Hello,

We fit out a regional environmental monitoring centre and its district stations. Satellites and drones flag suspect water in canals, rivers and harbour basins, and someone must then confirm it on the spot. We need a small unmanned survey boat that runs a set route, measures, films and brings back samples. We expect to take 60 a year.

It travels in a van, so keep it within 1,550 x 650 mm and 40 kg without samples, for two people or a small davit to launch. Reckon with 3 g on rough tracks. It must draw no more than 180 mm and stand on a concrete slip without its drives touching. Payload is 5 kg, samples included.

Our charged packs are 25.2 V, 38 Ah, 200 x 146 x 150 mm without the handle, 5.3 kg, and released for 500 W. We want five hours at 1.5 m/s from one.

The water sonde is ours: 50 mm diameter, 350 mm long, just under 1 kg. Its sensors must work at least 200 mm under the surface. Two one-litre bottles (86 mm diameter, 214 mm high) are to be filled from 500 mm down. The camera must look all round without end, from 20 degrees down to 75 up.

Routes pass steel bridges and sheet piling, yet heading must hold to 1 degree. Branches catch the aerials: allow 50 N sideways. The water carries weed and plastic bags, and people stand on the bank, so a 12 mm test finger must not reach the propellers. Above water we need IP65.

We aim at 15,000 euros a boat without sonde and pack, and at most 20,000 euros of tooling in all. I assume you have what firms in your trade have: machining, sheet metal and welding, printing, forming and laminating, with suppliers for castings, mouldings, rubber, gears and electronics.

Kind regards

The designer's answer:

## What the limits leave room for

Loaded, I reckon with 38 kg, so the boat must displace 38 litres within 180 mm of draught. The pack holds 25.2 x 38 = 958 Wh. With a quarter kept to get home, five hours leave 718 / 5 = 144 W. Electronics take about 35 W, which leaves some 109 W for propulsion.

Three load cases matter: 3 g in the van, 50 N on an aerial, and the boat set down hard on its stern.

## One narrow body under wide wings

| Question | Chosen | Alternative | Why it loses |
|---|---|---|---|
| Hull | Narrow keel body, wide upper hull | Two hulls | At 19 litres each, 1,300 long, 180 deep and 0.6 full, each is 135 wide; the pack is 146 |
| Steering | Two fixed propellers, 360 apart | One propeller and a rudder | A rudder can't turn the boat on the spot |
| Sonde | Lowered through a well | Fixed below the hull | Sensors 200 under water break the 180 draught |
| Intake | Hose on a reel | Sliding rigid pipe | A 450 stroke can't be stowed under a deck 390 high |
| Shells | Thermoformed | Glass laminate; injection moulding | Hours of handwork in every shell; moulds for a 1.4 m hull far exceed the tooling budget |

The pack lies low in the keel body. The wings' underside is 140 above the keel, so the wings just touch the water and give roll stiffness. The nozzles hang beneath them, their tops 34 to 44 under the surface.

Three bulkheads make a bow bay, a wet bay with well and sampler, a bay for the pack, and a watertight aft bay for the electronics.

## Reaching down without drawing more

The sonde rides on a carriage with two 10 mm rods and a Tr8x2 screw. Stowed, its tip is 19 above the keel; 150 of travel puts the sensor faces about 260 under water. A wiper seal closes the lid of the well, whose top is 23 above the loaded waterline.

The intake hose lies in one spiral and runs down a fixed tube. A weighted strainer pulls it out by 450, to about 570 deep. A roller pump squeezes a silicone tube, so the pump has no wetted seal. At 4.1 ml a turn and 250 rpm it gives 1 litre a minute.

## Propellers among weed and fingers

A dry motor needs a shaft seal, which silt wears. I use flooded motors on phenolic bushes instead. Each 76 mm propeller runs in a nozzle with 1 mm round its tips. Openings are 8.5 wide in the front guard, 11 between guard and nozzle, and at most 11.8 at the tail, which stops a 12 mm rod. The test finger's tip tapers, though, and the propeller's hub turns 4 ahead of the tail's vanes: the tip's reach must be worked out, and the gaps narrowed if it touches. Whether reversing frees the guards of weed and bags is to be tested.

Folded skegs reach down to keel level and keep the guards 16.5 off the ground. Their bends and the skin above must still be worked out for a hard set-down. Four bolts from below and a wet-mate plug free a whole thruster.

## Heading beside steel

A compass can't be trusted near sheet piling. Two satellite aerials stand 1,205 apart, one at each end; a relative error of 10 mm then turns the heading by 0.5 degrees. Under a steel bridge they lose their satellites, and the autopilot must hold the heading on a gyro that drifts by no more than the 0.5 degrees left until they return. At 1.5 m/s, 15 m of bridge alone take 10 s. I therefore specify the autopilot with a drift of at most 0.5 degrees in 60 s, which leaves 50 s for wider bridges and for the satellites' return; so steady a gyro may cost more. Fifty newtons on the taller 16 x 1.5 mast give 50 x 252 / 227 = 56 MPa above its foot, against some 240 at yield. Rings under the deck spread the screws' pull. The tall whips have none, and take 50 x 563 = 28 N m on 22 mm flanges: they need backing plates or spring bases. The 3 mm video whip needs a spring base too, at 50 x 162 / 2.65 = 3,060 MPa.

## What each axis needs and has

- **Propellers:** 0.5 N m at 3,400 rpm is 178 W each. At 80 % efficiency both draw 445 W, or 480 W with electronics. Thrust is estimated at 48 N each.
- **Pan and tilt:** weight and seals need about 0.25 N m. A 0.03 N m stepper through a 40:1 worm that passes a third gives 0.4 N m. The worm locks itself, so no brake is needed. Both axes run in pairs of 12 x 21 bearings.
- **Lift:** the sonde weighs 9 N; 200 N is there for weed and seal drag. That takes 200 x 2 / (2π x 0.3) = 212 N mm from a 400 N mm motor with thrust bearings and a brake.
- **Reel:** the strainer's 1 N at 57 mm needs 0.06 N m; the gearmotor gives 0.8.
- **Pump:** rated 0.5 N m; the torque to squeeze the tube must be measured.

## Sixty a year, little tooling

| Pieces | Material | Process and what it asks |
|---|---|---|
| Hull, deck, hatches | ASA, 3.5 wall | Vacuum-formed, routed; sloping sides, round edges |
| Bulkheads, thwart, stringers, beams, bearers, ribs | ABS | Routed or sawn; flat or straight, bonded in |
| Well tube, foot, collar | ABS | Sawn pipe, turned sockets |
| Thruster bodies, propellers, pylons, yoke, barrel, fins, carriage, reel, control box | PA12 | Sintered powder; bearing seats cut afterwards |
| Pedestal, hood, mast feet and heads, standpipes | Aluminium 6061-T6 | Turned |
| Motor brackets, lift base | Aluminium 6061-T6 | Milled, seats in one set-up |
| Masts | Aluminium 6061-T6 | Sawn tube |
| Skegs, trays, plates, brackets | Aluminium 5052-H32 | Laser-cut, folded where needed |
| Pan shaft, trunnions, eyes, cams, guards, dip tube | Stainless 316 | Turned, bent or laser-cut |
| Worms; wheels | Stainless 303; phosphor bronze | Thread-cut; hobbed |
| Thruster and guide bushes | Phenolic laminate | Turned, reamed |
| Pump housing, rollers, manifold | Acetal | Milled, turned, drilled |

Only the shells need large tools. Powder printing costs more per piece than moulding, but pays for no mould.

Motors, bearings, seals, aerials, radios, autopilot, camera, sounder, valves, latches and gasket profile are bought.

## Power to starboard, signals to port

The pack feeds a 60 A fuse, a power module and two terminal blocks. A contactor feeds both thruster controllers; a 12 V converter feeds the rest. The stop button drops the contactor and cuts the other drives.

Looms pass the bulkheads through sealed grommets. Camera leads go through a slip ring, so pan has no end. Sample hoses go from swivel to pump, then to a manifold with a valve for each bottle and one that flushes to the well.

## Building and opening it

Structure, well and bulkheads are bonded into the open hull and tested for leaks. Thrusters, lift, sampler and camera are built aside. The deck gets its fittings while both sides can be reached, then is bonded on, and the rub rail covers the seam.

Pack and bottles lift out through the main hatch, the electronics through the aft one. The main gasket is squeezed from 7.5 to 5; at 0.1 N/mm over 1,658 mm that is 41 N a latch.

## Check against the brief

| Target | Verdict |
|---|---|
| 1,550 x 650 mm | Met: 1,400 x 586 over the rail |
| 40 kg without samples | Met on estimate: 29 kg, with 33 kg used for flotation; lifting by the deck eyes is to be tested |
| 180 mm draught, 5 kg payload | Met by calculation: 162 at 38 kg, under 170 at the stern with half a degree of trim |
| Drives clear of the slip | Met: 16.5 mm |
| Five hours at 1.5 m/s | To be tested against 109 W |
| 500 W | To be tested; 480 W estimated, but 747 W at the motors' peak of 0.8 N m, so the controllers must be capped |
| Sensors 200 mm down | Met: about 260 |
| Two litres from 500 mm | Met: two bottles, about 570 |
| Camera range | Travel met: endless pan, -25 to +90 degrees. View missed: at 20 down, the bow aerial hides part of the view ahead and the main hatch the water close astern |
| Heading to 1 degree | To be tested; 0.5 expected under open sky, while under bridges it hangs on the gyro; with sonde or hose down nothing steers, which the buyer must be asked about |
| 50 N on aerials | Missed until the whips are changed; then to be tested: the masts hold, the deck skin and the whips' sockets are unproven |
| 3 g in the van | To be tested; the pack pulls 156 N on straps and chocks |
| 12 mm finger | Not shown: the tapered tip's reach at the tail is open |
| IP65 | To be tested |
| 15,000 and 20,000 euros | Not costed; formed shells and plain sheet serve both, printed parts only the tooling. Suppliers' prices are needed before release |

Some weak spots stay open. The sonde has no breakaway, so the autopilot holds the thrusters until it is stowed; a drifting boat can still strike it, so its clamp and its guide in the well's lid must be made to give way sideways, with a line to catch it. There is no bilge pump, only leak sensors and drain plugs; does that suffice for the buyer? The side foam displaces just 4.6 litres, so a holed boat relies on its closed bays; how it floats with each one flooded must be worked out. Pan and tilt count steps from a home switch and won't notice a lost step until the software checks the count at that switch.

## Lost satellites and hidden water

No gyro is chosen to the drift limit yet, and the camera in the model that follows still looks into aerial and hatch. Both hold up the release: the gyro until it is chosen and tested, the camera until the buyer answers. Is it enough that the boat turns on the spot to film the hidden water, which it can do only with sonde and hose stowed? If not, the camera must stand some 250 higher to look over the stern at 20 down, and its stand and the boat's roll stiffness have to be worked out anew.

design.py (build123d, millimetres) builds the pieces and their assembly, and ends with product, the parts list, where each made piece names the folder of its shop programs. Its other words: bodies: what moves as one, the first standing still; joins: how the copies of a body hold; joints: a tree, each at 0 in the pose drawn; after: joints that move first; holds_by: the pair that keeps a setting, or hand, or load; stops: copies that meet at the end of a range; couples: gears, screws, belts and cables; cables: drawn only; order: each copy with the way it comes from, and how far; show: about six seconds of the product at work; comes_out: pulls right out; yearly: how many are made in a year; spec: the ratings, loads, sizes and flows of such a product; drives: what moves each axis; tools: tool points with their payload; balances: it walks, flies, swims or balances; unit: two parts of one bought reducer or screw. Part 1 of 5:

FILE: design.py
"""Unmanned water-quality survey boat. The bow points to -x, starboard is +y, and the keel stands on z = 0."""
import functools
import math

from build123d import *


WALL = 3.5
FORM_SHRINK = 0.006
WING, SHEER, PLATEAU = 140, 297, 390  # heights of the wings' underside, the hull-to-deck seam and the flat of the deck
TRANSOM_X, TRANSOM_RAKE = 676, 2
FLANGE, RAIL_OUT, RAIL_HIGH = 14, 20, 32
RAIL_CHAMBER, RAIL_CHAMBER_AT = (10.5, 7.4), (7.8, 9.6)  # one above and one below the flanges


def transom_at(z):
    return TRANSOM_X - (SHEER - z) * math.tan(math.radians(TRANSOM_RAKE))


# Waterlines: z, stem, stern, half beam, length of the entry, length and width of the quarter, bluntness and fullness of the bow
RIM = (SHEER, -684, TRANSOM_X, 273, 480, 60, 60, 0.68, 0.8)
KEEL = [
    (0, -420, 490, 77, 230, 240, 60, 0.5, 0.55),
    (4, -450, 510, 95, 260, 255, 76, 0.45, 0.55),
    (22, -486, 518, 100, 310, 260, 80, 0.38, 0.55),
    (70, -535, 530, 103, 370, 270, 84, 0.34, 0.55),
    (120, -566, 542, 107, 405, 280, 87, 0.32, 0.55),
    (136, -574, 548, 112, 415, 286, 92, 0.32, 0.55),
    (WING, -582, 562, 126, 425, 300, 104, 0.35, 0.55),
]
TOPSIDES = [
    (WING, -588, 644, 228, 430, 40, 40, 0.35, 0.6),
    (144, -600, transom_at(144), 250, 440, 52, 52, 0.35, 0.6),
    (165, -612, transom_at(165), 265, 460, 55, 55, 0.34, 0.62),
    (210, -632, transom_at(210), 268, 470, 56, 56, 0.38, 0.68),
    (260, -662, transom_at(260), 271, 476, 58, 58, 0.54, 0.75),
    RIM,
]
DECK = [
    RIM,
    (320, -680, 672, 271, 478, 62, 62, 0.68, 0.8),
    (350, -648, 622, 266, 470, 150, 150, 0.46, 0.6),
    (369, -548, 490, 243, 390, 190, 170, 0.42, 0.52),
    (384, -458, 350, 213, 260, 110, 110, 0.42, 0.56),
    (PLATEAU, -424, 286, 190, 190, 60, 60, 0.46, 0.62),
]
PAD_EDGE, ROOT = 11, 4  # radii round the flats that are formed in the shells for fittings, and at the root of the flanges
GASKET, GASKET_SET = 2, 1.6  # soft EPDM on both sides of the camera's glass, free and squeezed
FOAM, FOAM_SET = 7.5, 5  # the hatches' gaskets, a hollow D of soft sponge, free and squeezed: 0.1 N a mm, or about 40 N on each latch
FOAM_WIDE, FOAM_EDGE = 10, 2  # the D is drawn solid and with a flat top
THIN_FOAM, THIN_SET = 3, 2  # flat sponge under screwed covers, which close on hard stops
SEAL_OVERSIZE = 0.25  # of a lip seal's rubber case over its seat
NYLON_WASHER = 0.5  # seals under M3 heads

# ---- Hatches: outlines are length, width and corner radius
HATCH_X, COAMING_Z = -25, 396
HATCH, HATCH_SKIRT, HATCH_EDGE = (580, 370, 55), 10, 7
HATCH_CROWN = [(490, 252, 100, 0), (448, 216, 86, 8), (400, 176, 70, 15), (346, 132, 52, 20), (290, 84, 33, 23)]  # outline and height
COAMING, OPENING = (546, 336, 40), (522, 312, 28)
LATCH_SPAN, LATCH_Y, LATCH_D, LATCH_KEY = 444, 140, 16, 6
LATCH_X = (HATCH_X - LATCH_SPAN / 2, HATCH_X + LATCH_SPAN / 2)
AFT_X, AFT_Z, AFT_SLOPE = 297, 391, 6  # the hinge line on the aft coaming, which falls to the stern
AFT_COAMING, AFT_COAMING_AT = (248, 190, 30), 99
AFT_LID, AFT_OPENING, AFT_LID_AT = (218, 190, 30), (192, 166, 18), 113
AFT_CROWN = [(130, 150, 40, 0), (114, 132, 34, 2.5), (96, 112, 28, 4.5), (76, 90, 22, 5.5)]
AFT_CROWN_AT, AFT_LATCH_AT = 104, 192
HINGE_LENGTH, HINGE_HIGH, HINGE_LEAF, HINGE_SCREWS, HINGE_Y = 120, 10, 2.5, (-12, 25), 45
CAM_REACH, CAM_WIDE, CAM_THICK, CAM_SQUARE, CAM_WASHER = 27, 18, 4, 6, 0.8
CAM_EDGE, CAM_RAMP, CAM_MEETS = 0.8, 25, 60  # the ramps that draw the hatch down, and where on its round tip the cam meets the coaming
MAIN_RIB, END_RIB = (420, 6, 36), (252, 10, 20)  # just inside the gasket, they press it all round from latch to latch
RIB_PLAY, RIB_BEVEL = 0.5, (3, 8)  # the ribs also lead the hatch into its opening
AFT_RIB, AFT_RIB_X = (150, 6, 20), (36, 172)  # four make a frame that carries the latch's pull to the corners

# ---- Deck fittings
EYE_WIRE, EYE_SPAN, EYE_HIGH, EYE_BELOW, EYE_THREAD = 6, 26, 30, 14, 21
EYE_PLATE, EYE_PLATE_THICK = (44, 16), 2
EYE_SPOTS, BOW_EYE_Z = [(-215, 248), (431, 237)], 262
MAST_D, MAST_WALL, MAST_SEAT, MAST_GLAND = 16, 1.5, 3, 34
BOW_MAST, AFT_MAST = (-597, 369, 418), (608, 354, 614)  # x, top of its flat, underside of its aerial
MAST_FOOT_D, MAST_BOLTS, MAST_RING_THICK = 42, 31, 4
MAST_FOOT = [(0, 0), (20.5, 0), (21, 0.5), (21, 3.5), (20.5, 4), (11, 4), (11, 15.5), (10.5, 16), (8.5, 16), (8.05, 15.55), (8.05, MAST_SEAT), (0, MAST_SEAT)]
UNC_STUD, UNC_PITCH, MAST_COLLAR, AERIAL_BOSS = 15.875, 2.309, 5, 10  # 5/8-11 UNC survey stud
MAST_HEAD = [(0, -12), (5.95, -12), (6.45, -11.5), (6.45, 0), (9.5, 0), (10, 0.5), (10, MAST_COLLAR), (6.3, MAST_COLLAR), (6.3, 9), (UNC_STUD / 2, 9), (UNC_STUD / 2, 17.4), (6.3, 19), (0, 19)]
AERIAL_D = 90
WHIP_X, WHIP_Y, WHIP_Z, WHIP_TIP = 608, 191, 348, 911
FIN_X, FIN_Y, FIN_Z, FIN_THICK, FIN_WALL = 490, 195, 368, 28, 2.5
FIN = [(-27, 0), (23, 0), (62, 45), (-29, 56)]
FIN_SCREWS, FIN_SOCKET = (-17, 13), -2
STUB_X, STUB_Y, STUB_Z = 190, -230, 378
BUTTON_X, BUTTON_Y, BUTTON_D = 585, 95, 22
LAMP_Y, LAMP_Z, VENT_Z = 110, 250, 255  # on the transom
MAIN_VENT_X, MAIN_VENT_D = 130, 32  # to starboard under the rail, beside the battery

# ---- Camera head: heights from the deck, on the pan axis
HEAD_X, TILT_Z, TILT_RANGE = -366, 92, (-25, 90)
BEARING_ID, BEARING_OD, BEARING_W = 12, 21, 5  # 6801
SHAFT_D, SHAFT_BORE, SHAFT_FLAT = 11.98, 7, 5.5
PEDESTAL_FLANGE, PEDESTAL_BOLTS, PAN_BEARING_TOP, PEDESTAL_TOP, PAN_PLATE_THICK = 4.5, 80, 17, 26, 6
PILOT_D, PILOT_DEEP = 25, 2.1  # the pedestal's spigot passes the deck and centres the pan plate
PEDESTAL_FOOT, PILOT_R = -WALL - PILOT_DEEP, PILOT_D / 2 - 0.015
PEDESTAL = [(11, PEDESTAL_FOOT), (PILOT_R - 0.3, PEDESTAL_FOOT), (PILOT_R, PEDESTAL_FOOT + 0.3), (PILOT_R, 0), (47.5, 0), (48, 0.5), (48, 4), (47.5, PEDESTAL_FLANGE), (28, PEDESTAL_FLANGE), (26, 6.5), (26, 25), (25, PEDESTAL_TOP),
            (12.5, PEDESTAL_TOP), (12, 25.5), (12, 21), (9, 21), (9, PAN_BEARING_TOP), (10.495, PAN_BEARING_TOP), (10.495, PEDESTAL_FOOT + 0.5)]  # 21 K7, between a shoulder and the pan plate
PAN_FLANGE_TOP, YOKE_BOLTS = 31, 31
PAN_SHAFT = [(3.5, -26.5), (5.5, -26.5), (SHAFT_D / 2, -26), (SHAFT_D / 2, PAN_BEARING_TOP), (7.2, PAN_BEARING_TOP), (7.5, 17.8), (7.5, 27), (19.7, 27), (20, 27.3), (20, 30.7), (19.7, PAN_FLANGE_TOP),
             (7, PAN_FLANGE_TOP), (7, 32.6), (6.6, 33), (4.5, 33), (3.5, 32)]
SPACER_LENGTH = PAN_BEARING_TOP - PEDESTAL_FOOT - 2 * BEARING_W
SPACER = [(9, 0), (10.15, 0), (10.45, 0.3), (10.45, SPACER_LENGTH - 0.3), (10.15, SPACER_LENGTH), (9, SPACER_LENGTH)]
# The worm stage, the same for pan and tilt: z along the wheel's axis from the face that carries the motor
MODULE, TEETH, PRESSURE_ANGLE, BACKLASH, WORM_D = 0.8, 40, 20, 0.16, 10
LEAD = math.pi * MODULE
LEAD_ANGLE = math.degrees(math.atan(MODULE / WORM_D))
WORM_X, WORM_Z, MOTOR_Y, WORM_Y = (MODULE * TEETH + WORM_D) / 2, 12.5, -18, -15.5
WHEEL_Z, WHEEL_HUB, WHEEL_LENGTH, WHEEL_SCREW, MAGNET_R = PILOT_DEEP - PAN_PLATE_THICK, 13.5, 19.5, 7.4, 12
WHEEL_TIP = MODULE * (TEETH + 2) / 2
WHEEL = [(6, 0.3), (6.3, 0), (7.3, 0), (7.3, 1), (8.7, 1), (9, 1.3), (9, WHEEL_HUB), (WHEEL_TIP, WHEEL_HUB), (WHEEL_TIP, WHEEL_LENGTH), (6.3, WHEEL_LENGTH), (6, WHEEL_LENGTH - 0.3)]
WORM_TIP, WORM_ROOT, WORM_LENGTH, WORM_THREAD_FROM, WORM_SCREW = WORM_D / 2 + MODULE, WORM_D / 2 - 1.25 * MODULE, 23, 10, 3
WORM_BEARING, WORM_BEARING_Y, JOURNAL_R = (6, 13, 5), 16, 2.99  # 686: it takes the worm's thrust off the motor
WORM_SHOULDER, WORM_END = WORM_BEARING_Y - WORM_Y, WORM_BEARING_Y + WORM_BEARING[2] - WORM_Y
WORM_HUB, WORM_NECK = 6, 3.8
WORM_CHAMFER = WORM_TIP - WORM_NECK  # both ends of the thread are chamfered to below its root, so that it runs out blunt
WORM = [(2, 0), (5.5, 0), (WORM_TIP, 0.3), (WORM_TIP, WORM_HUB), (WORM_NECK, WORM_HUB), (WORM_NECK, WORM_THREAD_FROM), (WORM_TIP, WORM_THREAD_FROM + WORM_CHAMFER),
        (WORM_TIP, WORM_LENGTH - WORM_CHAMFER), (WORM_NECK, WORM_LENGTH), (3.5, WORM_LENGTH), (3.5, WORM_SHOULDER), (JOURNAL_R, WORM_SHOULDER), (JOURNAL_R, WORM_END - 0.3), (2.7, WORM_END), (2, WORM_END)]
BRACKET, BRACKET_WIDE = (WORM_BEARING_Y + WORM_BEARING[2] - MOTOR_Y, 24, 2), 23  # length, height, wall: one piece, with the seats of motor and bearing bored in line
BRACKET_SCREWS, BRACKET_DOWELS = [(WORM_X + s * 6.5, 12.5) for s in (-1, 1)], [(WORM_X + 7.5, y) for y in (-9, 5)]
DOWEL_D, DOWEL_LENGTH, DOWEL_SLIP, SCREW_WAY = 3, 6, 3.02, 4
NEMA8_HOLES, NEMA8_PILOT, NEMA8_LENGTH = 16, 15, 38
HOLDER_FOOT, HOLDER_TOP = 3, 5
HALL_X, HOLDER_SCREWS, SLIP_RING_Z, SLIP_RING_HOLES = -13, [(-31.5, -7), (-31.5, 7)], 24, 9
# Yoke and camera
ARM_X, ARM_WIDE, ARM_Z, ARM_IN, ARM_OUT, ARM_CORNER, ARM_WALL = 7, 62, (PAN_FLANGE_TOP, 123), 34.5, 71, 9, 3
TILT_BEARING_Y, TILT_DRIVE_Y, YOKE_BASE_TOP, YOKE_SCREW_Z = 38.5, 47.5, 47, 37
COVER_THICK, COVER_SCREW_Z, WINDOW, WINDOW_Z = 4.5, (38, 116), (30, 44, 4), 85
STOP_R, STOP_D, STOP_ANGLES = 15, 7, (-53, 118)
TRUNNION_Y, TRUNNION_LENGTH, TRUNNION_SCREW_Y, FLAT_LENGTH = 21, 42, 27.5, 7
TRUNNION = [(3.5, 0.5), (4, 0), (5.4, 0), (SHAFT_D / 2, 1), (SHAFT_D / 2, TRUNNION_LENGTH - 0.5), (5.5, TRUNNION_LENGTH), (4, TRUNNION_LENGTH), (3.5, TRUNNION_LENGTH - 0.5)]
STOP_COLLAR = [(6, 0.3), (6.3, 0), (7.3, 0), (7.3, 1), (9.7, 1), (10, 1.3), (10, 11.2), (9.7, 11.5), (6.3, 11.5), (6, 11.2)]
BARREL_R, BARREL_WALL, BARREL_FRONT, BARREL_FLANGE, BARREL_BACK, BARREL_BOSS = 32, 3, 58, 6, 28, 33.5
HOOD_R, HOOD_LENGTH, HOOD_BOLTS, HOOD_SCREW_Z, GLASS_D, GLASS_THICK = 43, 17, 76, 9, 66, 3
GLASS_SEAT = GLASS_THICK + 2 * GASKET_SET
HOOD = [(33.8, 0), (42.5, 0), (HOOD_R, 0.5), (HOOD_R, HOOD_LENGTH - 1), (HOOD_R - 1, HOOD_LENGTH), (33, HOOD_LENGTH), (29, 8), (29, GLASS_SEAT), (33.3, GLASS_SEAT), (33.3, 0.5)]
MODULE_SIDE, MODULE_X, MODULE_SCREWS = 38, (-56, -14), (-44, -26)
# The camera lies on a tongue of the carrier, which leads its 4 W out to the aluminium hood: about 25 K over the air, 35 K in the sun
CARRIER_THICK, TONGUE_WIDE, TONGUE_LENGTH, CARRIER_WINDOW, CARRIER_VIEW = 3, 26, 43, (30, 46), 38
BEACON_X, BEACON_SEAT, COWL_R, COWL_Z, COWL_FLOOR, COWL_SLANT = -4, 34, 34, 18, 4, 25
VIDEO_WHIP, VIDEO_WHIP_TIP = (23, -57), 315

# ---- Thrusters: z aft along the axis from the nozzle's mouth, y up
THRUSTER_X, THRUSTER_Y, THRUSTER_Z = 550, 180, 68
NOZZLE_LENGTH, NOZZLE_PAD, HUB_R = 50, 56, 21
NOZZLE_IN, NOZZLE_OUT = [(44, 0), (40.3, 4.5), (39, 14)], [(43, NOZZLE_LENGTH), (47.6, 30), (50, 12)]
ARM_ANGLES, FOOT, FOOT_SCREW_Z, FOOT_SCREW_R = (45, 135, 225, 315), (9, 38.6, 44, 11), 6, 47  # foot: width, radii, length
GUARD_ANGLES, GUARD_R, GUARD_Z, GUARD_THICK, GUARD_RINGS = (0, 180, 270), 47, -11, 1.5, [(25, 33.5), (35.5, 44)]
GUARD_BARS, GUARD_BAR_D = range(105, 450, 15), 3  # they close the gap between guard and nozzle, but for the lead's way at the top
PAD_SCREWS = [(x, z) for x in (-9, 9) for z in (14, 34)]
BASE_FRONT, BASE_TUBE_END, STATOR_Z, NOSE_TIP, NOSE_SCREW_R = -12, 24, (6, 22), -44, 14.5
NOSE_POCKET, NOSE_LIP = 6.2, 9  # each screw's pocket is open to the side ahead of a blunt lip, 2 thick
LEAD_Z, LEAD_D, LEAD_THROAT = -4, 6, 5  # the motor's lead, with its plug on, is pressed into the base through a throat in the rim
BUSH_SEAT, BUSH = 7, [(2.56, -6), (3.2, -6), (3.48, -5.5), (3.48, 0), (4.5, 0), (4.5, 1), (2.56, 1)]
COLLAR = [(2.5, 0), (5.2, 0), (5.5, 0.3), (5.5, 5.7), (5.2, 6), (2.5, 6)]
ROTOR_R, ROTOR_Z, END_FLOAT, PROP_END, PROP_SCREW_R = 18, (4, 30), 0.3, 33, 10  # float at each end: the wet, warm base grows by 0.22 in all
PROP_R, PROP_PITCH, BLADE_Z, BLADES = 38, 70, 21, [(15, 20, 3.6), (21, 25, 3.2), (27, 30, 2.7), (33, 31, 2.2), (39, 24, 1.8)]  # radius, chord, thickness
TAIL_Z, TAIL_RING, FINGER_RING = (36, 76), 3, (30, 32)  # the tail cone comes off with its vanes and frees the propeller; the finger ring halves the gaps between the vanes
NOZZLE_EXIT = [(39, 34), (41, NOZZLE_LENGTH)]
# Skeg and pylon are bolted from below into closed nuts, and the pylon's plug finds its socket: a thruster is changed from outside
MOUNT, MOUNT_X = (116, 80, 10), 18
MOUNT_BOLTS = [(x, y) for x in (-48, 48) for y in (-30, 30)]
SKEG_THICK, SKEG_Y, SKEG_SOLE, SKEG_WINDOW = 4, 58, 60, (76, 40, 10)  # it stands on the ground outboard of the nozzle, 18 below it
PYLON_HIGH, PYLON_FLANGE, PYLON_ENDS, PYLON_WIDE = WING - SKEG_THICK - THRUSTER_Z - NOZZLE_PAD, 7, (-38, 74), 32
BACKING_THICK, CLINCH_HOLE = 3, 6.35
PLUG_D, STANDPIPE_BORE, STANDPIPE_HIGH, STANDPIPE_THREAD = 12, 14.5, 30, 12
STANDPIPE = [(STANDPIPE_BORE / 2, 0), (12.5, 0), (13, 0.5), (13, 3), (11, 3), (11, STANDPIPE_HIGH - 0.5), (10.5, STANDPIPE_HIGH), (8, STANDPIPE_HIGH),
             (8, STANDPIPE_HIGH - STANDPIPE_THREAD), (STANDPIPE_BORE / 2, STANDPIPE_HIGH - STANDPIPE_THREAD)]

# ---- Inner structure
FLOOR, WING_IN = WALL, WING + WALL
BULKHEAD_THICK, BULKHEAD_X, SPLASH_TOP, GLUE_GAP = 4, (-445, -4, 260), 290, 0.6
GROMMET_Y, GROMMET_Z, GROMMET_D = 110, 255, 36
PORT_Z, PORT_D = 215, 112  # a hand's way into the bow bay
BOW_VENT_AT = (110, 330)  # the bow bay breathes through its bulkhead
LIMBER_D, DRAIN_X, DRAIN_D = 24, (200, 452), 28  # wet bay and battery bay drain together; the aft bay is watertight and has its own plug
STRINGER, STRINGER_X, STRINGER_Y = 20, (-300, 505), 145
SHELF, PLATE_THICK = WING_IN + STRINGER, 3
SHELF_TOP = SHELF + PLATE_THICK
SAMPLER_SCREW_X = (-262, -22)
BEARER, BEARER_X, BEARER_HOLES = (20, 15, 124), (20, 240), 50
FOAM_BLOCK, FOAM_BLOCK_X, FOAM_BLOCK_Y = (250, 66, 140), 130, 192
BATTERY, BATTERY_X, TRAY, TRAY_THICK, STRAP_X = (200, 146, 150), 130, (240, 152, 40), 2, (80, 180)
CHOCK, CHOCK_Z = (30, 80, 80), 60  # fills the gap between battery and bulkhead
TRAY_Z = FLOOR + BEARER[1]
SOUNDER_X, SOUNDER_D, BILGE_X = 388, 44, (-135, 300)  # the sounder lies under the aft hatch; a leak sensor on each side of the aft bulkhead

# ---- Probe well and lift: from the middle of the lift base's underside
WELL_X, WELL_TOP, WELL_D, WELL_WALL = -235, 185, 100, 4
WELL_COLLAR_D, WELL_COLLAR_THICK, WELL_BOLTS, WELL_SPIGOT, WELL_ENDS = 132, 16, 116, 104, (8, WELL_TOP - 6)  # the tube stops on a shoulder at each end
WELL_RING, WELL_REBATE = (94, 3), 2.3
WELL_BORE_R, WELL_SOCKET_R = WELL_D / 2 - WELL_WALL, WELL_D / 2 + 0.05
WELL_COLLAR = [(WELL_BORE_R, WELL_ENDS[1] - WELL_TOP), (WELL_SOCKET_R, WELL_ENDS[1] - WELL_TOP), (WELL_SOCKET_R, 0.5 - WELL_COLLAR_THICK), (WELL_SOCKET_R + 0.5, -WELL_COLLAR_THICK),
               (WELL_COLLAR_D / 2, -WELL_COLLAR_THICK), (WELL_COLLAR_D / 2, 0), (WELL_D / 2, 0), (WELL_D / 2, -WELL_REBATE), (WELL_BORE_R, -WELL_REBATE)]
WELL_FOOT = [(WELL_BORE_R + 3, 0), (WELL_SPIGOT / 2 - 0.5, 0), (WELL_SPIGOT / 2, 0.5), (WELL_SPIGOT / 2, FLOOR), (WELL_COLLAR_D / 2, FLOOR), (WELL_COLLAR_D / 2, 7.5), (55, 7.5), (55, 20),
             (WELL_SOCKET_R + 0.5, 20), (WELL_SOCKET_R, 19.5), (WELL_SOCKET_R, WELL_ENDS[0]), (WELL_BORE_R, WELL_ENDS[0]), (WELL_BORE_R, 3)]
THWART, THWART_THICK = (130, 2 * STRINGER_Y - STRINGER - 0.4, 3), 4  # braces the well against both wings
WELL_DOWEL, WELL_DOWEL_AT, WELL_DOWEL_SEAT = (5, 40), (0, -WELL_BOLTS / 2), 10  # from the collar into the thwart: it sets the lift's direction
LIFT_TRAVEL, LIFT_BASE_THICK, CARRIAGE_HIGH, BRIDGE_THICK = 150, 10, 30, 5
CARRIAGE_Z = LIFT_BASE_THICK + LIFT_TRAVEL
BRIDGE_Z = CARRIAGE_Z + CARRIAGE_HIGH
SONDE_X, SONDE_D, SONDE_LENGTH, SONDE_TIP, SONDE_SEAL = -8, 50, 350, -166, (58, 5)
DIP_AT, DRAIN_AT = (14.5, 31), (16, -36)  # the dip tube stands fast, and leads the intake hose from above the sheer down into the well
DIP_D, DIP_TIP, DIP_BEND, DIP_ANGLE, DIP_LEG = 12, -95, 30, 15, 24  # a slight bend, through which the strainer's weight draws the hose
LIFT_MOTOR_LENGTH = 52
SCREW_X, SCREW_PITCH, NUT_HOLES, NUT_POCKET, NEMA17_HOLES, NEMA17_PILOT = 92, 2, 16, 7, 31, 22
ROD_X, ROD_Y, ROD_D, ROD_SEAT = 80, 35, 10, 4
LIFT_HEAD, LIFT_HEAD_X = (52, 92, 8), 92  # the part of base, carriage and bridge that holds rods and screw
GUIDE_SEAT, GUIDE_BUSH = 14, [(5.04, 0), (6.6, 0), (6.98, 0.8), (6.98, CARRIAGE_HIGH), (5.04, CARRIAGE_HIGH)]
CLAMP_R, CLAMP_X, CLAMP_EAR, HOME_AT = 31, -45, 10, (108, 22)

# ---- Sampler
SAMPLER_PLATE, SAMPLER_AT = (260, 364, 10), (-142, -24)
BOTTLE_X, BOTTLE_Y, BOTTLE_D, BOTTLE_PAD = -64, 47, 86, (86, 54, 10)
PUMP_X, PUMP_Y, PUMP_SIDE, PUMP_DEEP, PUMP_BACK, PUMP_COVER, PUMP_FEET = -85, 128, 84, 30, 6, 4, 28
PUMP_COVER_SCREWS = [(-35, -26), (35, -26), (-14, 36), (14, 36)]
TUBE_D, TUBE_BORE, TUBE_R, TUBE_TOP, ROLLER_R, PUMP_MOTOR_HOLES, PUMP_MOTOR_PILOT = 9.6, 6.4, 27, 52, 20.1, 28, 18  # the rollers leave 2.7 for two walls of 1.6
PUMP_ROTOR_Z, PUMP_ROTOR_LENGTH, PUMP_CHEEK = 7.5, 21.5, 3
PUMP_ROTOR = [(4, 0), (24.6, 0), (25, 0.4), (25, PUMP_CHEEK), (9, PUMP_CHEEK), (9, PUMP_ROTOR_LENGTH - PUMP_CHEEK), (25, PUMP_ROTOR_LENGTH - PUMP_CHEEK), (25, PUMP_ROTOR_LENGTH - 0.4), (24.6, PUMP_ROTOR_LENGTH), (4, PUMP_ROTOR_LENGTH)]
ROLLER = [(2.55, 0), (8.5, 0), (9, 0.5), (9, 14.7), (8.5, 15.2), (2.55, 15.2)]
MANIFOLD, MANIFOLD_AT, GALLERY, MANIFOLD_SCREWS = (96, 32, 25), (-165, -104), (5, 11, 6.8, 81), [(-43, -11), (43, -11)]  # gallery: y, z, bore, depth
VALVE_PITCH = 32  # a valve turns within 16.5 of its axis, beside neighbours of radius 11
VALVE_X = [1 + k * VALVE_PITCH for k in (1, 0, -1)]
JUNCTION, JUNCTION_AT = (170, 80, 22), (-130, -164)

# ---- Intake reel: z aft along its axis, from the middle of the hose
# The hose lies in one spiral. Its weighted strainer sinks from the well to 570 under the surface, past the 500 at which samples are taken
REEL_Y, REEL_Z, INTAKE_TRAVEL = 110, 314, 450
HOSE_D, HOSE_BORE, COIL_R, COIL_PITCH, COIL_HALVES = 8, 4.8, 44, 8.5, 3
HOSE_SLANT, HOSE_RUN = 30, 42  # from the upright, and length: the hose's straight run off the full reel
COIL_OUT, COIL_BEND = COIL_R + COIL_PITCH * COIL_HALVES / 2, COIL_R / (1 + math.sqrt(2))
REEL_RATIO = math.radians(COIL_R + COIL_OUT) / 2  # mm a degree, on average
REEL_D, REEL_BORE, REEL_GAP, REEL_CHEEK, REEL_HUB, REEL_HUB_END, REEL_SCREW_Z, REEL_SHAFT = 124, 72, 8.8, 2.5, 18, -17, -12, 6
REEL_BRACKET, REEL_BRACKET_Z, REEL_FEET = (52, 18, 27), (-19, 17), [(x, 18) for x in (-20, 20)]  # width, height over the axis, length of the foot
REEL_MOTOR_HOLES, SWIVEL_D = [(x, y) for x in (-9, 9) for y in (9, -24)], 12
ELBOW_WAY, FORK_R, FORK_WALL = -45, (9, 17), 3  # a fork in the reel grips the hose on the swivel's elbow, and takes both round
STRAINER_D, STRAINER_LENGTH, STRAINER_BARB = 20, 70, 12

# ---- Electrics in the aft bay
# Four screws under the aft hatch hold the control box and both side plates, and two more under the box the controller plate.
# The box lifts straight out; each plate then slides to the middle and follows it, with its units on
BOX, BOX_X, BOX_HIGH, BOX_WALL, BOX_RIM, BOX_LID = (170, 110, 6), 409, 70, 3, 8, 3
BOX_LIFT, BOX_FOOT, BOX_FEET = 3, 4, [(x, y) for x in (-80, 80) for y in (-70, 70)]
BEAM, BEAM_X = (12, 2 * STRINGER_Y - STRINGER - 0.4, STRINGER), (BOX_X + BOX_FEET[0][0], BOX_X + BOX_FEET[-1][0], 600)
SIDE_PLATE, SIDE_PLATE_Y = (184, 158, 14), 140
CONTROLLER_PLATE, CONTROLLER_PLATE_X, CONTROLLER_SCREW_Y = (140, 116, 8), 550, 40
LID_SCREWS = [(x, y) for x in (-89, 0, 89) for y in (-59, 59)]
BOARD, BOARD_THICK, BOARD_Z, BOARD_HOLES = (160, 100, 3), 1.6, 9, [(x, y) for x in (-75, 75) for y in (-45, 45)]
# Every lead plugs in from outside. Each socket in the lid has a 200 pigtail to its keyed plug on the board, so the lid can be laid aside.
# On the board, plugs with unlike pins differ in series or pin count
BOX_SOCKETS = {  # place in the lid, place on the board
    "Motor loom": ((-58, -24), (-66, -21)), "Signal loom": ((-58, 24), (-66, 24)),
    "Autopilot": ((-10, -34), (0, -42)), "Lamps": ((24, -34), (24, -42)), "Port thruster": ((58, -34), (44, -42)),
    "Echo sounder": ((-10, 0), (-46, 38)), "Stop button": ((24, 0), (0, 38)), "Aft bilge": ((58, 0), (60, -42)),
    "Contactor coil": ((-10, 34), (-28, 38)), "12 V in": ((24, 34), (30, 40)), "Starboard thruster": ((58, 34), (60, 38)),
}
LOOM_SOCKET, BOX_SOCKET, SOCKET_BACK = (32, 30, 38), (16, 15, 24), 10  # thread, and diameter and height of the plug on it
UNITS = {  # bought units: length, width, height; middle and turn; terminals on top. Each is drawn as a box with two lugs
    "Autopilot": ((90, 56, 28), [(380, -186, 0)], [(x, y) for y in (12, -14) for x in (-30, -10, 10, 30)]),
    "Data radio": ((70, 50, 22), [(473, -150, 90)], [(-20, -10), (20, -10), (-20, 12), (0, 12), (20, 12)]),
    "Router": ((100, 56, 26), [(382, -116, 0)], [(10, 12), (35, 12), (35, -12), (10, -12), (-35, -12)]),
    "Converter": ((80, 58, 30), [(372, 184, 0)], [(28, 14), (-28, 14), (28, -14), (-28, -14), (9, -14), (-9, -14)]),
    "Power module": ((40, 30, 20), [(352, 130, 0)], [(-13, -5), (13, -5), (0, 8)]),
    "Branch fuse": ((40, 16, 18), [(BOX_X, 73, 0)], [(-12, 0), (12, 0)]),
    "Contactor": ((50, 46, 52), [(462, 184, 0)], [(-12, 8), (12, 8), (0, -14)]),
    "Terminal block": ((84, 22, 16), [(375, 97, 0), (444, 128, 0)], [(-30, 0), (-10, 0), (10, 0), (30, 0)]),
    "Thruster controller": ((80, 42, 20), [(562, -32, 0), (562, 32, 0)], [(-28, -10), (-28, 10), (0, 0), (28, 0)]),
}
FUSE, FUSE_X, FUSE_TERMINALS = (64, 26, 28), 150, [(-20, 0), (20, 0)]  # on the starboard stringer beside the battery, under the main hatch
LUG, LUG_THICK, TERMINAL_HIGH = 6, 3.5, 6

UPRIGHT = (Align.CENTER, Align.CENTER, Align.MIN)
DOWN = Rot(180, 0, 0)
PITCH = {2: 0.4, 3: 0.5, 4: 0.7, 5: 0.8, 6: 1, 8: 1.25}
CLEAR = {2: 2.4, 3: 3.4, 4: 4.5, 5: 5.5, 6: 6.6}


# ======== Features ========
def frame(origin, z=(0, 0, 1), x=None):
    return Location(Plane(origin, x_dir=x, z_dir=z))


def polar(radius, angle):
    return radius * math.cos(math.radians(angle)), radius * math.sin(math.radians(angle))


def circle_of(diameter, count, start=45):
    return [polar(diameter / 2, start + k * 360 / count) for k in range(count)]


def square_of(side):
    return [(x * side / 2, y * side / 2) for x in (-1, 1) for y in (-1, 1)]


def rod(d, z0, z1, mode=Mode.ADD):
    with Locations((0, 0, min(z0, z1))):
        Cylinder(d / 2, abs(z1 - z0), align=UPRIGHT, mode=mode)


def bore(d, z0, z1):
    rod(d, z0, z1, Mode.SUBTRACT)


def block(x0, x1, y0, y1, z0, z1, mode=Mode.ADD):
    with Locations(((x0 + x1) / 2, (y0 + y1) / 2, (z0 + z1) / 2)):
        Box(abs(x1 - x0), abs(y1 - y0), abs(z1 - z0), mode=mode)


def slab(outline, z0, z1, at=(0, 0), mode=Mode.ADD, plane=Plane.XY):
    """A rectangle with round corners, from z0 to z1 over the plane."""
    with BuildSketch(plane.offset(z0)) as sketch:
        with Locations(at):
            RectangleRounded(*outline)
    extrude(sketch.sketch, z1 - z0, mode=mode)


def hexagon(across, z0, z1, mode=Mode.ADD):
    with BuildSketch(Plane.XY.offset(z0)) as sketch:
        RegularPolygon(across / 2, 6, major_radius=False)
    extrude(sketch.sketch, z1 - z0, mode=mode)


def turn(profile, mode=Mode.ADD):
    """Revolves a list of (radius, z) about z."""
    with BuildSketch(Plane.XZ) as sketch:
        Polygon(*profile, align=None)
    revolve(sketch.sketch, Axis.Z, mode=mode)


def drilled(d, depth):
    """A blind hole down from z = 0 that ends in the drill's point."""
    with BuildPart() as hole:
        turn([(0, 0), (d / 2, 0), (d / 2, -depth), (0, -depth - 0.3 * d)])
    add(hole.part, mode=Mode.SUBTRACT)


def tapped(m, depth):
    """A blind thread down from z = 0, with its core hole two pitches deeper."""
    bore(m, -depth, 0)
    drilled(m - PITCH[m], depth + 2 * PITCH[m])


def fold(y, thick, x0, x1, way=1):
    """A quarter bend of inner radius thick, from x0 to x1. It leaves a sheet on z = 0 toward way * y, and ends upright with its outside at y."""
    with BuildSketch(Plane.YZ.offset(x0)) as sketch:
        with Locations((y - way * 2 * thick, 2 * thick)):
            Circle(2 * thick)
            Circle(thick, mode=Mode.SUBTRACT)
        with Locations((y - way * thick, thick)):
            Rectangle(2 * thick, 2 * thick, mode=Mode.INTERSECT)
    extrude(sketch.sketch, x1 - x0)


def grown(outline, by):
    return outline[0] + 2 * by, outline[1] + 2 * by, outline[2] + by


# ======== Skin ========
def faired(rows, s):
    """The waterline at s, from 0 to 1, on the fair curves that the rows control."""
    count = len(rows)
    knots = [0, 0, 0, *(k / (count - 3) for k in range(count - 2)), 1, 1, 1]
    span = max(3, min(count - 1, 3 + int(s * (count - 3))))
    near = [list(row) for row in rows[span - 3:span + 1]]
    for level in (1, 2, 3):
        for j in range(3, level - 1, -1):
            share = (s - knots[j + span - 3]) / (knots[j + span + 1 - level] - knots[j + span - 3])
            near[j] = [a + (b - a) * share for a, b in zip(near[j - 1], near[j])]
    return near[3]


def plan(row):
    """Control points of a waterline's starboard bow, side and quarter, and of its transom."""
    z, stem, stern, half, entry, run, quarter, blunt, full = row
    a, b, c, d = Vector(stem + entry, half, z), Vector(stern - run, half, z), Vector(stern, half - quarter, z), Vector(stern, quarter - half, z)
    straight = lambda p, q: [p + (q - p) * (k / 3) for k in range(4)]
    return [[Vector(stem, 0, z), Vector(stem, half * blunt, z), a - Vector(entry * full, 0, 0), a], straight(a, b),
            [b, b + Vector(0.56 * run, 0, 0), c + Vector(0, 0.56 * quarter, 0), c], straight(c, d)]


def on_curve(poles, u):
    return poles[0] * (1 - u) ** 3 + poles[1] * (3 * u * (1 - u) ** 2) + poles[2] * (3 * u * u * (1 - u)) + poles[3] * u ** 3


def waterline(rows, s, wall=0, end=None):
    """The waterline at s, moved in by wall square to the skin. end: 1 or -1 where it meets a flat that moves up or down, 0 at an open rim."""
    edges = []
    for here, below, above, count in zip(*(plan(faired(rows, s + step)) for step in (0, -1e-4, 1e-4)), (12, 4, 6, 1)):
        def spot(u):
            way = (on_curve(here, u + 1e-4) - on_curve(here, u - 1e-4)).cross(on_curve(above, u) - on_curve(below, u)).normalized()
            if end == 0:
                way = Vector(way.X, way.Y, 0) / (way.X ** 2 + way.Y ** 2)
            elif end:
                way = (way + Vector(0, 0, end)) / (1 + way.Z * end)
            return on_curve(here, u) + way * wall
        steps = [k / count for k in range(count + 1)]
        ways = [(spot(u + 1e-3) - spot(u - 1e-3)) / 2e-3 for u in (0, 1)] if wall else None
        edges.append(Edge.make_spline([spot(u) for u in steps], ways, parameters=steps, scale=False) if wall else Edge.make_bezier(*here))
    return Wire(edges + [edge.mirror(Plane.XZ).reversed() for edge in edges[2::-1]])


def skin(rows, wall, ends):
    count = 8 * (len(rows) - 3)
    return Solid.make_loft([waterline(rows, k / count, wall, {0: ends[0], count: ends[1]}.get(k)) for k in range(count + 1)])


def rim_outline(out):
    """The seam between hull and deck, moved out."""
    return waterline([(SHEER + k, *RIM[1:]) for k in range(4)], 0, -out, 0)


@functools.cache
def bare_topsides(wall=0):
    return skin(TOPSIDES, wall, (1, 0))


@functools.cache
def bare_hull(wall=0):
    return skin(KEEL, wall, (1, 1)).fuse(bare_topsides(wall))


@functools.cache
def bare_deck(wall=0):
    return skin(DECK, wall, (0, -1))


def formed_flat(outline, slope, depth, wall):
    """A raised flat at z = 0 with sloping sides, or with wall the room under it. outline: length, width and, unless it is a slot, corner radius."""
    top = PAD_EDGE * math.tan(math.radians(slope / 2)) - wall * math.tan(math.radians(slope / 2))
    out = top + (depth - wall) / math.tan(math.radians(slope))
    with BuildPart() as flat:
        with BuildSketch(Plane.XY.offset(-depth)):
            if len(outline) == 3:
                RectangleRounded(*grown(outline, out))
            elif outline[0] > outline[1]:
                SlotOverall(outline[0] + 2 * out, outline[1] + 2 * out)
            else:
                Circle(outline[0] / 2 + out)
        extrude(amount=depth - wall, taper=90 - slope)
        fillet(flat.faces().sort_by(Axis.Z)[-1].edges(), PAD_EDGE - wall)
    return flat.part


def on_deck(x, y, rise):
    """A frame square to the deck, lifted off it by rise."""
    point, normal = max(bare_deck().find_intersection_points(Axis((x, y, 0), (0, 0, 1))), key=lambda hit: hit[0].Z)
    return frame(point + normal * rise, normal, Vector(1, 0, 0) - normal * normal.X)


def on_stem(z, rise):
    point, normal = min(bare_topsides().find_intersection_points(Axis((0, 0, z), (1, 0, 0))), key=lambda hit: hit[0].X)
    return frame(point + normal * rise, normal, (0, 1, 0))


def on_starboard(x, z):
    point, normal = max(bare_topsides().find_intersection_points(Axis((x, 0, z), (0, 1, 0))), key=lambda hit: hit[0].Y)
    return frame(point, normal, Vector(1, 0, 0) - normal * normal.X)


def on_transom(y, z):
    return Pos(transom_at(z), y, z) * Rot(0, 90 + TRANSOM_RAKE, 0)


def inside(at):
    """The same place on the shell's inner face, turned inward."""
    return at * Pos(0, 0, -WALL) * DOWN


# ======== Where things stand ========
SIDES = (-1, 1)  # port, starboard
MAIN = Pos(HATCH_X, 0, COAMING_Z)
AFT = Pos(AFT_X, 0, AFT_Z) * Rot(0, AFT_SLOPE, 0)
LID_TOP = FOAM_SET + WALL
LATCHES = [*(Pos(x, s * LATCH_Y, COAMING_Z + LID_TOP) * Rot(0, 0, 90 * s) for x in LATCH_X for s in SIDES), AFT * Pos(AFT_LATCH_AT, 0, LID_TOP)]
HINGE_BOLTS = [AFT * Pos(u, s * HINGE_Y, w) for u, w in zip(HINGE_SCREWS, (0, LID_TOP)) for s in SIDES]
EYES = [*(on_deck(x, s * y, 1) for x, y in EYE_SPOTS for s in SIDES), on_stem(BOW_EYE_Z, 1)]
MASTS = [Pos(BOW_MAST[0], 0, BOW_MAST[1]), Pos(AFT_MAST[0], 0, AFT_MAST[1]) * Rot(0, 0, 90)]
MAST_LENGTHS = [top - foot - MAST_SEAT - MAST_COLLAR - AERIAL_BOSS for _, foot, top in (BOW_MAST, AFT_MAST)]
WHIPS = [Pos(WHIP_X, s * WHIP_Y, WHIP_Z) for s in SIDES]
FINS = [Pos(FIN_X, s * FIN_Y, FIN_Z) for s in SIDES]
STUB = Pos(STUB_X, STUB_Y, STUB_Z)
BUTTONS = [on_deck(BUTTON_X, s * BUTTON_Y, 1) for s in SIDES]
LAMPS = [on_transom(s * LAMP_Y, LAMP_Z) for s in SIDES]
VENT, MAIN_VENT = on_transom(0, VENT_Z), on_starboard(MAIN_VENT_X, VENT_Z)
HEAD = Pos(HEAD_X, 0, PLATEAU)
TILT = HEAD * Pos(0, 0, TILT_Z)
BARREL_FACE = TILT * frame((-BARREL_FRONT, 0, 0), (-1, 0, 0), (0, 1, 0))
LENS = BARREL_FACE * Pos(0, 0, CARRIER_THICK)
STAGES = [HEAD * frame((0, 0, -WALL - PAN_PLATE_THICK), (0, 0, -1), (0, 1, 0)), TILT * frame((0, -TILT_DRIVE_Y, 0), (0, -1, 0), (1, 0, 0))]  # pan, tilt
STEPPERS = [at * frame((WORM_X, MOTOR_Y, WORM_Z), (0, 1, 0), (-1, 0, 0)) for at in STAGES]
ARMS = [TILT * frame((0, 0, 0), (0, s, 0), (0, 0, 1)) for s in SIDES]  # z out along the tilt axis, x up
COVERS = [HEAD * frame((ARM_X, s * (ARM_OUT + THIN_SET), 0), (0, s, 0), (-s, 0, 0)) for s in SIDES]  # y up from the deck
THRUSTERS = [frame((THRUSTER_X, s * THRUSTER_Y, THRUSTER_Z), (1, 0, 0), (0, 1, 0)) for s in SIDES]
PYLONS = [Pos(THRUSTER_X, s * THRUSTER_Y, THRUSTER_Z + NOZZLE_PAD) for s in SIDES]
PYLON_BOLTS = [(MOUNT_X + x, y) for x, y in MOUNT_BOLTS]
BACKINGS = [Pos(THRUSTER_X, s * THRUSTER_Y, WING_IN) for s in SIDES]
WELL = Pos(WELL_X, 0, 0)
LIFT = Pos(WELL_X, 0, WELL_TOP)
REEL = frame((WELL_X + DIP_AT[0], REEL_Y, REEL_Z), (1, 0, 0), (0, 1, 0))
PUMP = frame((PUMP_X, PUMP_Y, SHELF_TOP + PUMP_SIDE / 2), (0, -1, 0), (1, 0, 0))
VALVE_BLOCK = Pos(*MANIFOLD_AT, SHELF_TOP)
CONTROL = Pos(BOX_X, 0, SHELF_TOP + BOX_LIFT)
UNIT_PLACES = {name: [Pos(x, y, SHELF_TOP) * Rot(0, 0, angle) for x, y, angle in spots] for name, (_, spots, _) in UNITS.items()}
BOX_TOP = BOX_HIGH + BOX_LID

# Flats in the deck: place, outline, slope of the sides, depth
DECK_FLATS = [
    (MAIN, COAMING, 36, 12), (AFT * Pos(AFT_COAMING_AT, 0, 0), AFT_COAMING, 35, 12),
    *((at, (48, 18), 42, 12) for at in EYES[:4]),
    *((at * Pos(12, 0, 0), (70, 44), slope, depth) for at, slope, depth in zip(MASTS, (48, 60), (36, 36))),
    *((at, (28, 28), 52, 22) for at in WHIPS),
    *((at * Pos(FIN_SOCKET, 0, 0), (64, 32), 48, 20) for at in FINS),
    (STUB, (12, 12), 62, 24),
    *((at, (36, 36), 35, 9) for at in BUTTONS),
]
# Drilled holes: place and diameter
EYE_HOLES = [[(at * Pos(s * EYE_SPAN / 2, 0, 0), CLEAR[EYE_WIRE]) for s in SIDES] for at in EYES]
DECK_HOLES = [
    *(hole for pair in EYE_HOLES[:4] for hole in pair),
    *((at * Pos(*p), CLEAR[4]) for at in MASTS for p in circle_of(MAST_BOLTS, 3, 60)),
    *((at * Pos(MAST_GLAND, 0), 12.5) for at in MASTS),
    *((at, 16.5) for at in WHIPS),
    *((at * Pos(x, 0), d) for at in FINS for x, d in [*((x, CLEAR[4]) for x in FIN_SCREWS), (FIN_SOCKET, 8)]),
    (STUB, CLEAR[6]), *((at, BUTTON_D + 0.5) for at in BUTTONS), *((at, CLEAR[4]) for at in HINGE_BOLTS[:2]),
    (HEAD, PILOT_D + 0.5), *((HEAD * Pos(*p), CLEAR[6]) for p in circle_of(PEDESTAL_BOLTS, 4)),
]
HULL_HOLES = [
    *EYE_HOLES[4], *((at, 12.5) for at in (*LAMPS, VENT)), (MAIN_VENT, MAIN_VENT_D + 0.5),
    *((at * Pos(*p, -WALL) * DOWN, d) for at in BACKINGS for p, d in [*((p, CLEAR[5]) for p in PYLON_BOLTS), ((LEAD_Z, 0), STANDPIPE_BORE)]),
]
KEEL_OPENINGS = [(WELL_X, WELL_SPIGOT + 0.4), (SOUNDER_X, SOUNDER_D + 1), *((x, DRAIN_D + 0.4) for x in DRAIN_X)]


def hull_form(wall=0):
    """The hull's outside, or with wall its inside, over which the sheet is formed."""
    return bare_hull(wall).fuse(EYES[4] * formed_flat((48, 20), 30, 9, wall))


def deck_form(wall=0):
    return bare_deck(wall).fuse(*(at * formed_flat(outline, slope, depth, wall) for at, outline, slope, depth in DECK_FLATS))


def at_height(shape, z, within):
    """The edges at z that lie less than within outside the seam."""
    seam = Face(rim_outline(within))
    return [edge for edge in shape.edges() if all(abs((edge @ u).Z - z) < 0.01 for u in (0, 0.5, 1)) and seam.is_inside(Vector((edge @ 0.5).X, (edge @ 0.5).Y, SHEER))]


def flanged(form, side):
    """The shell above (side 1) or below (-1) the seam, with its glue flange."""
    with BuildPart() as shell:
        add(form())
        extrude(Face(rim_outline(FLANGE)), WALL, dir=(0, 0, side))
        fillet(at_height(shell, SHEER + side * WALL, FLANGE / 2), ROOT)
        add(form(WALL), mode=Mode.SUBTRACT)
        fillet(at_height(shell, SHEER, FLANGE / 2), ROOT + WALL)
    return shell.part


def crown(rows, z, inset=0):
    with BuildPart() as dome:
        for *outline, high in rows:
            with BuildSketch(Plane.XY.offset(z + high)):
                RectangleRounded(*grown(outline, -inset))
        loft()
    return dome.part


def hatch_form(wall=0, below=0):
    with BuildPart() as form:
        with BuildSketch(Plane.XY.offset(LID_TOP - HATCH_SKIRT - below)):
            RectangleRounded(*grown(HATCH, below * math.tan(math.radians(4)) - wall))
        extrude(amount=HATCH_SKIRT + below - wall, taper=4)
        fillet(form.faces().sort_by(Axis.Z)[-1].edges(), HATCH_EDGE - wall)
        add(crown(HATCH_CROWN, LID_TOP - wall, wall / 5))
    return form.part


def aft_crown(wall=0):
    return Pos(AFT_CROWN_AT, 0, 0) * crown(AFT_CROWN, LID_TOP - wall)


def bulkhead_outline(x):
    """The narrowest section of the inside within a bulkhead at x, less the glue line; it stands on keel and wings. Its x is the boat's y, its y the boat's z."""
    plane = Plane.YZ.offset(x if x < 0 else x + BULKHEAD_THICK)
    with BuildSketch() as outline:
        for room in (bare_hull(WALL), bare_deck(WALL)):
            add(plane.to_local_coords((room & Face.make_rect(2000, 2000, plane)).face()))
    return Pos(0, -GLUE_GAP) * Face(outline.sketch.face().outer_wire().offset_2d(-GLUE_GAP))


# ======== Made pieces: shells and structure ========
def drill_shell(holes):
    add([at * Cylinder(d / 2, 2 * WALL + 2, mode=Mode.PRIVATE).moved(Pos(0, 0, -WALL / 2)) for at, d in holes], mode=Mode.SUBTRACT)


def make_hull():
    with BuildPart() as hull:
        add(flanged(hull_form, -1))
        for x, d in KEEL_OPENINGS:
            with Locations((x, 0)):
                bore(d, -1, 2 * WALL)
        drill_shell(HULL_HOLES)
    return hull.part


def aft_opening():
    """The aft opening as seen from above: outline and middle."""
    return AFT_OPENING, ((AFT * Pos(AFT_LID_AT, 0, 0)).position.X, 0)


def make_deck():
    with BuildPart() as deck:
        add(flanged(deck_form, 1))
        for outline, at in ((OPENING, (HATCH_X, 0)), aft_opening()):
            slab(outline, SHEER + 40, COAMING_Z + 5, at, Mode.SUBTRACT)
        drill_shell(DECK_HOLES)
    return deck.part


def make_main_hatch():
    with BuildPart() as hatch:
        add(hatch_form())
        add(hatch_form(WALL, 1), mode=Mode.SUBTRACT)
        with Locations(*((x - HATCH_X, s * LATCH_Y) for x in LATCH_X for s in SIDES)):
            bore(LATCH_D + 0.5, 0, LID_TOP + 1)
    return hatch.part


def bar(size):
    with BuildPart() as piece:
        Box(*size, align=UPRIGHT)
    return piece.part


def rib_section(size):
    (_, wide, high), (back, down) = size, RIB_BEVEL
    return [(-wide / 2, 0), (wide / 2, 0), (wide / 2, high - down), (wide / 2 - back, high), (-wide / 2, high)]


def bevelled_rib(size):
    with BuildPart() as rib:
        with BuildSketch(Plane.YZ):
            Polygon(*rib_section(size), align=None)
        extrude(amount=size[0] / 2, both=True)
    return rib.part


def make_main_rib():
    return bevelled_rib(MAIN_RIB)


def make_end_rib():
    return bevelled_rib(END_RIB)


def make_aft_rib():
    return bar(AFT_RIB)


def make_aft_hatch():
    with BuildPart() as hatch:
        slab(AFT_LID, FOAM_SET, LID_TOP, (AFT_LID_AT, 0))
        add(aft_crown())
        add(aft_crown(WALL), mode=Mode.SUBTRACT)
        with Locations((AFT_LATCH_AT, 0)):
            bore(LATCH_D + 0.5, 0, LID_TOP + 1)
        with Locations(*((HINGE_SCREWS[1], s * HINGE_Y) for s in SIDES)):
            bore(CLEAR[4], 0, LID_TOP + 1)
    return hatch.part

def cam_ramps():
    """On each side of the cam's tip a place on its edge, with x pointing outward."""
    return [Pos(CAM_REACH - CAM_WIDE / 2, 0) * Rot(0, 0, s * CAM_MEETS) * Pos(CAM_WIDE / 2, 0) for s in SIDES]


def make_latch_cam():
    with BuildPart() as cam:
        with BuildSketch():
            with Locations(((CAM_REACH - CAM_WIDE / 2) / 2, 0)):
                SlotCenterToCenter(CAM_REACH - CAM_WIDE / 2, CAM_WIDE)
            RectangleRounded(CAM_SQUARE + 0.2, CAM_SQUARE + 0.2, 0.4, mode=Mode.SUBTRACT)
        extrude(amount=CAM_THICK)
        run = (CAM_THICK - CAM_EDGE) / math.tan(math.radians(CAM_RAMP))
        for at in cam_ramps():
            with BuildSketch(Plane(at * Plane.XZ.location)):
                Polygon((0, CAM_EDGE), (0, CAM_THICK), (-run, CAM_THICK), align=None)
            extrude(amount=CAM_WIDE, both=True, mode=Mode.SUBTRACT)
    return cam.part


def bulkhead(x, grommets, top=None, port=False):
    with BuildPart() as wall:
        extrude(bulkhead_outline(x), BULKHEAD_THICK, dir=(0, 0, 1))
        if top:
            block(-300, 300, top, 2 * top, 0, BULKHEAD_THICK, Mode.SUBTRACT)
            with Locations((0, FLOOR)):
                bore(LIMBER_D, 0, BULKHEAD_THICK)
        with Locations(*((s * GROMMET_Y, GROMMET_Z) for s in grommets)):
            bore(GROMMET_D, 0, BULKHEAD_THICK)
        if port:
            with Locations((0, PORT_Z)):
                bore(PORT_D + 1, 0, BULKHEAD_THICK)
            with Locations(BOW_VENT_AT):
                bore(12.5, 0, BULKHEAD_THICK)
        if x > STRINGER_X[0]:
            with Locations(*((s * STRINGER_Y, 0) for s in SIDES)):
                block(-STRINGER / 2 - 0.3, STRINGER / 2 + 0.3, WING, SHELF + 0.3, 0, BULKHEAD_THICK, Mode.SUBTRACT)
    return wall.part


def make_bow_bulkhead():
    return bulkhead(BULKHEAD_X[0], SIDES[:1], port=True)


def make_splash_bulkhead():
    return bulkhead(BULKHEAD_X[1], SIDES[:1], SPLASH_TOP)


def make_aft_bulkhead():
    return bulkhead(BULKHEAD_X[2], SIDES)


def lugs(size):
    return [(s * (size[0] / 2 + LUG), 0) for s in SIDES]


FUSE_SCREW_X = [FUSE_X + x for x, _ in lugs(FUSE)]
STRINGER_HOLES = [*((x, 5) for x in SAMPLER_SCREW_X), *((x, 4) for x in FUSE_SCREW_X)]
BEAM_HOLES = [s * y for y in (CONTROLLER_SCREW_Y, BOX_FEET[-1][1]) for s in SIDES]


def make_stringer():
    with BuildPart() as stringer:
        block(*STRINGER_X, -STRINGER / 2, STRINGER / 2, 0, STRINGER)
        for x, d in STRINGER_HOLES:
            with Locations((x, 0, STRINGER)):
                drilled(d, 10)
    return stringer.part


def make_cross_beam():
    with BuildPart() as beam:
        Box(*BEAM, align=UPRIGHT)
        with Locations(*((0, y, BEAM[2]) for y in BEAM_HOLES)):
            drilled(5, 10)
    return beam.part


def make_bearer():
    with BuildPart() as bearer:
        Box(BEARER[0], BEARER[2], BEARER[1], align=UPRIGHT)
        with Locations(*((0, s * BEARER_HOLES, BEARER[1]) for s in SIDES)):
            drilled(5, 10)
    return bearer.part


def make_buoyancy_block():
    return bar(FOAM_BLOCK)


def make_battery_chock():
    return bar(CHOCK)


def make_battery_tray():
    length, width, high = TRAY
    with BuildPart() as tray:
        for inset, mode in ((0, Mode.ADD), (TRAY_THICK, Mode.SUBTRACT)):
            slab((width - 2 * inset, 4 * high, 2 * TRAY_THICK - inset), -length / 2, length / 2, (0, 2 * high + inset), mode, Plane.YZ)
        block(-length, length, -width, width, high, 5 * high, Mode.SUBTRACT)
        with Locations(*((x - BATTERY_X, s * BEARER_HOLES) for x in BEARER_X for s in SIDES)):
            bore(CLEAR[4], 0, TRAY_THICK)
    return tray.part


# ======== Made pieces: deck fittings ========
def make_eye():
    bend, top = EYE_SPAN / 2, EYE_HIGH - EYE_WIRE / 2
    with BuildPart() as eye:
        with BuildLine(Plane.XZ):
            Line((-bend, -EYE_BELOW), (-bend, top - bend))
            ThreePointArc((-bend, top - bend), (0, top), (bend, top - bend))
            Line((bend, top - bend), (bend, -EYE_BELOW))
        with BuildSketch(Plane((-bend, 0, -EYE_BELOW))):
            Circle(EYE_WIRE / 2)
        sweep()
    return eye.part


def make_eye_plate():
    with BuildPart() as plate:
        with BuildSketch():
            SlotOverall(*EYE_PLATE)
            with GridLocations(EYE_SPAN, 0, 2, 1):
                Circle(CLEAR[EYE_WIRE] / 2, mode=Mode.SUBTRACT)
        extrude(amount=EYE_PLATE_THICK)
    return plate.part


def make_mast_foot():
    with BuildPart() as foot:
        turn(MAST_FOOT)
        with Locations(*circle_of(MAST_BOLTS, 3, 60)):
            bore(CLEAR[4], 0, 4)
    return foot.part
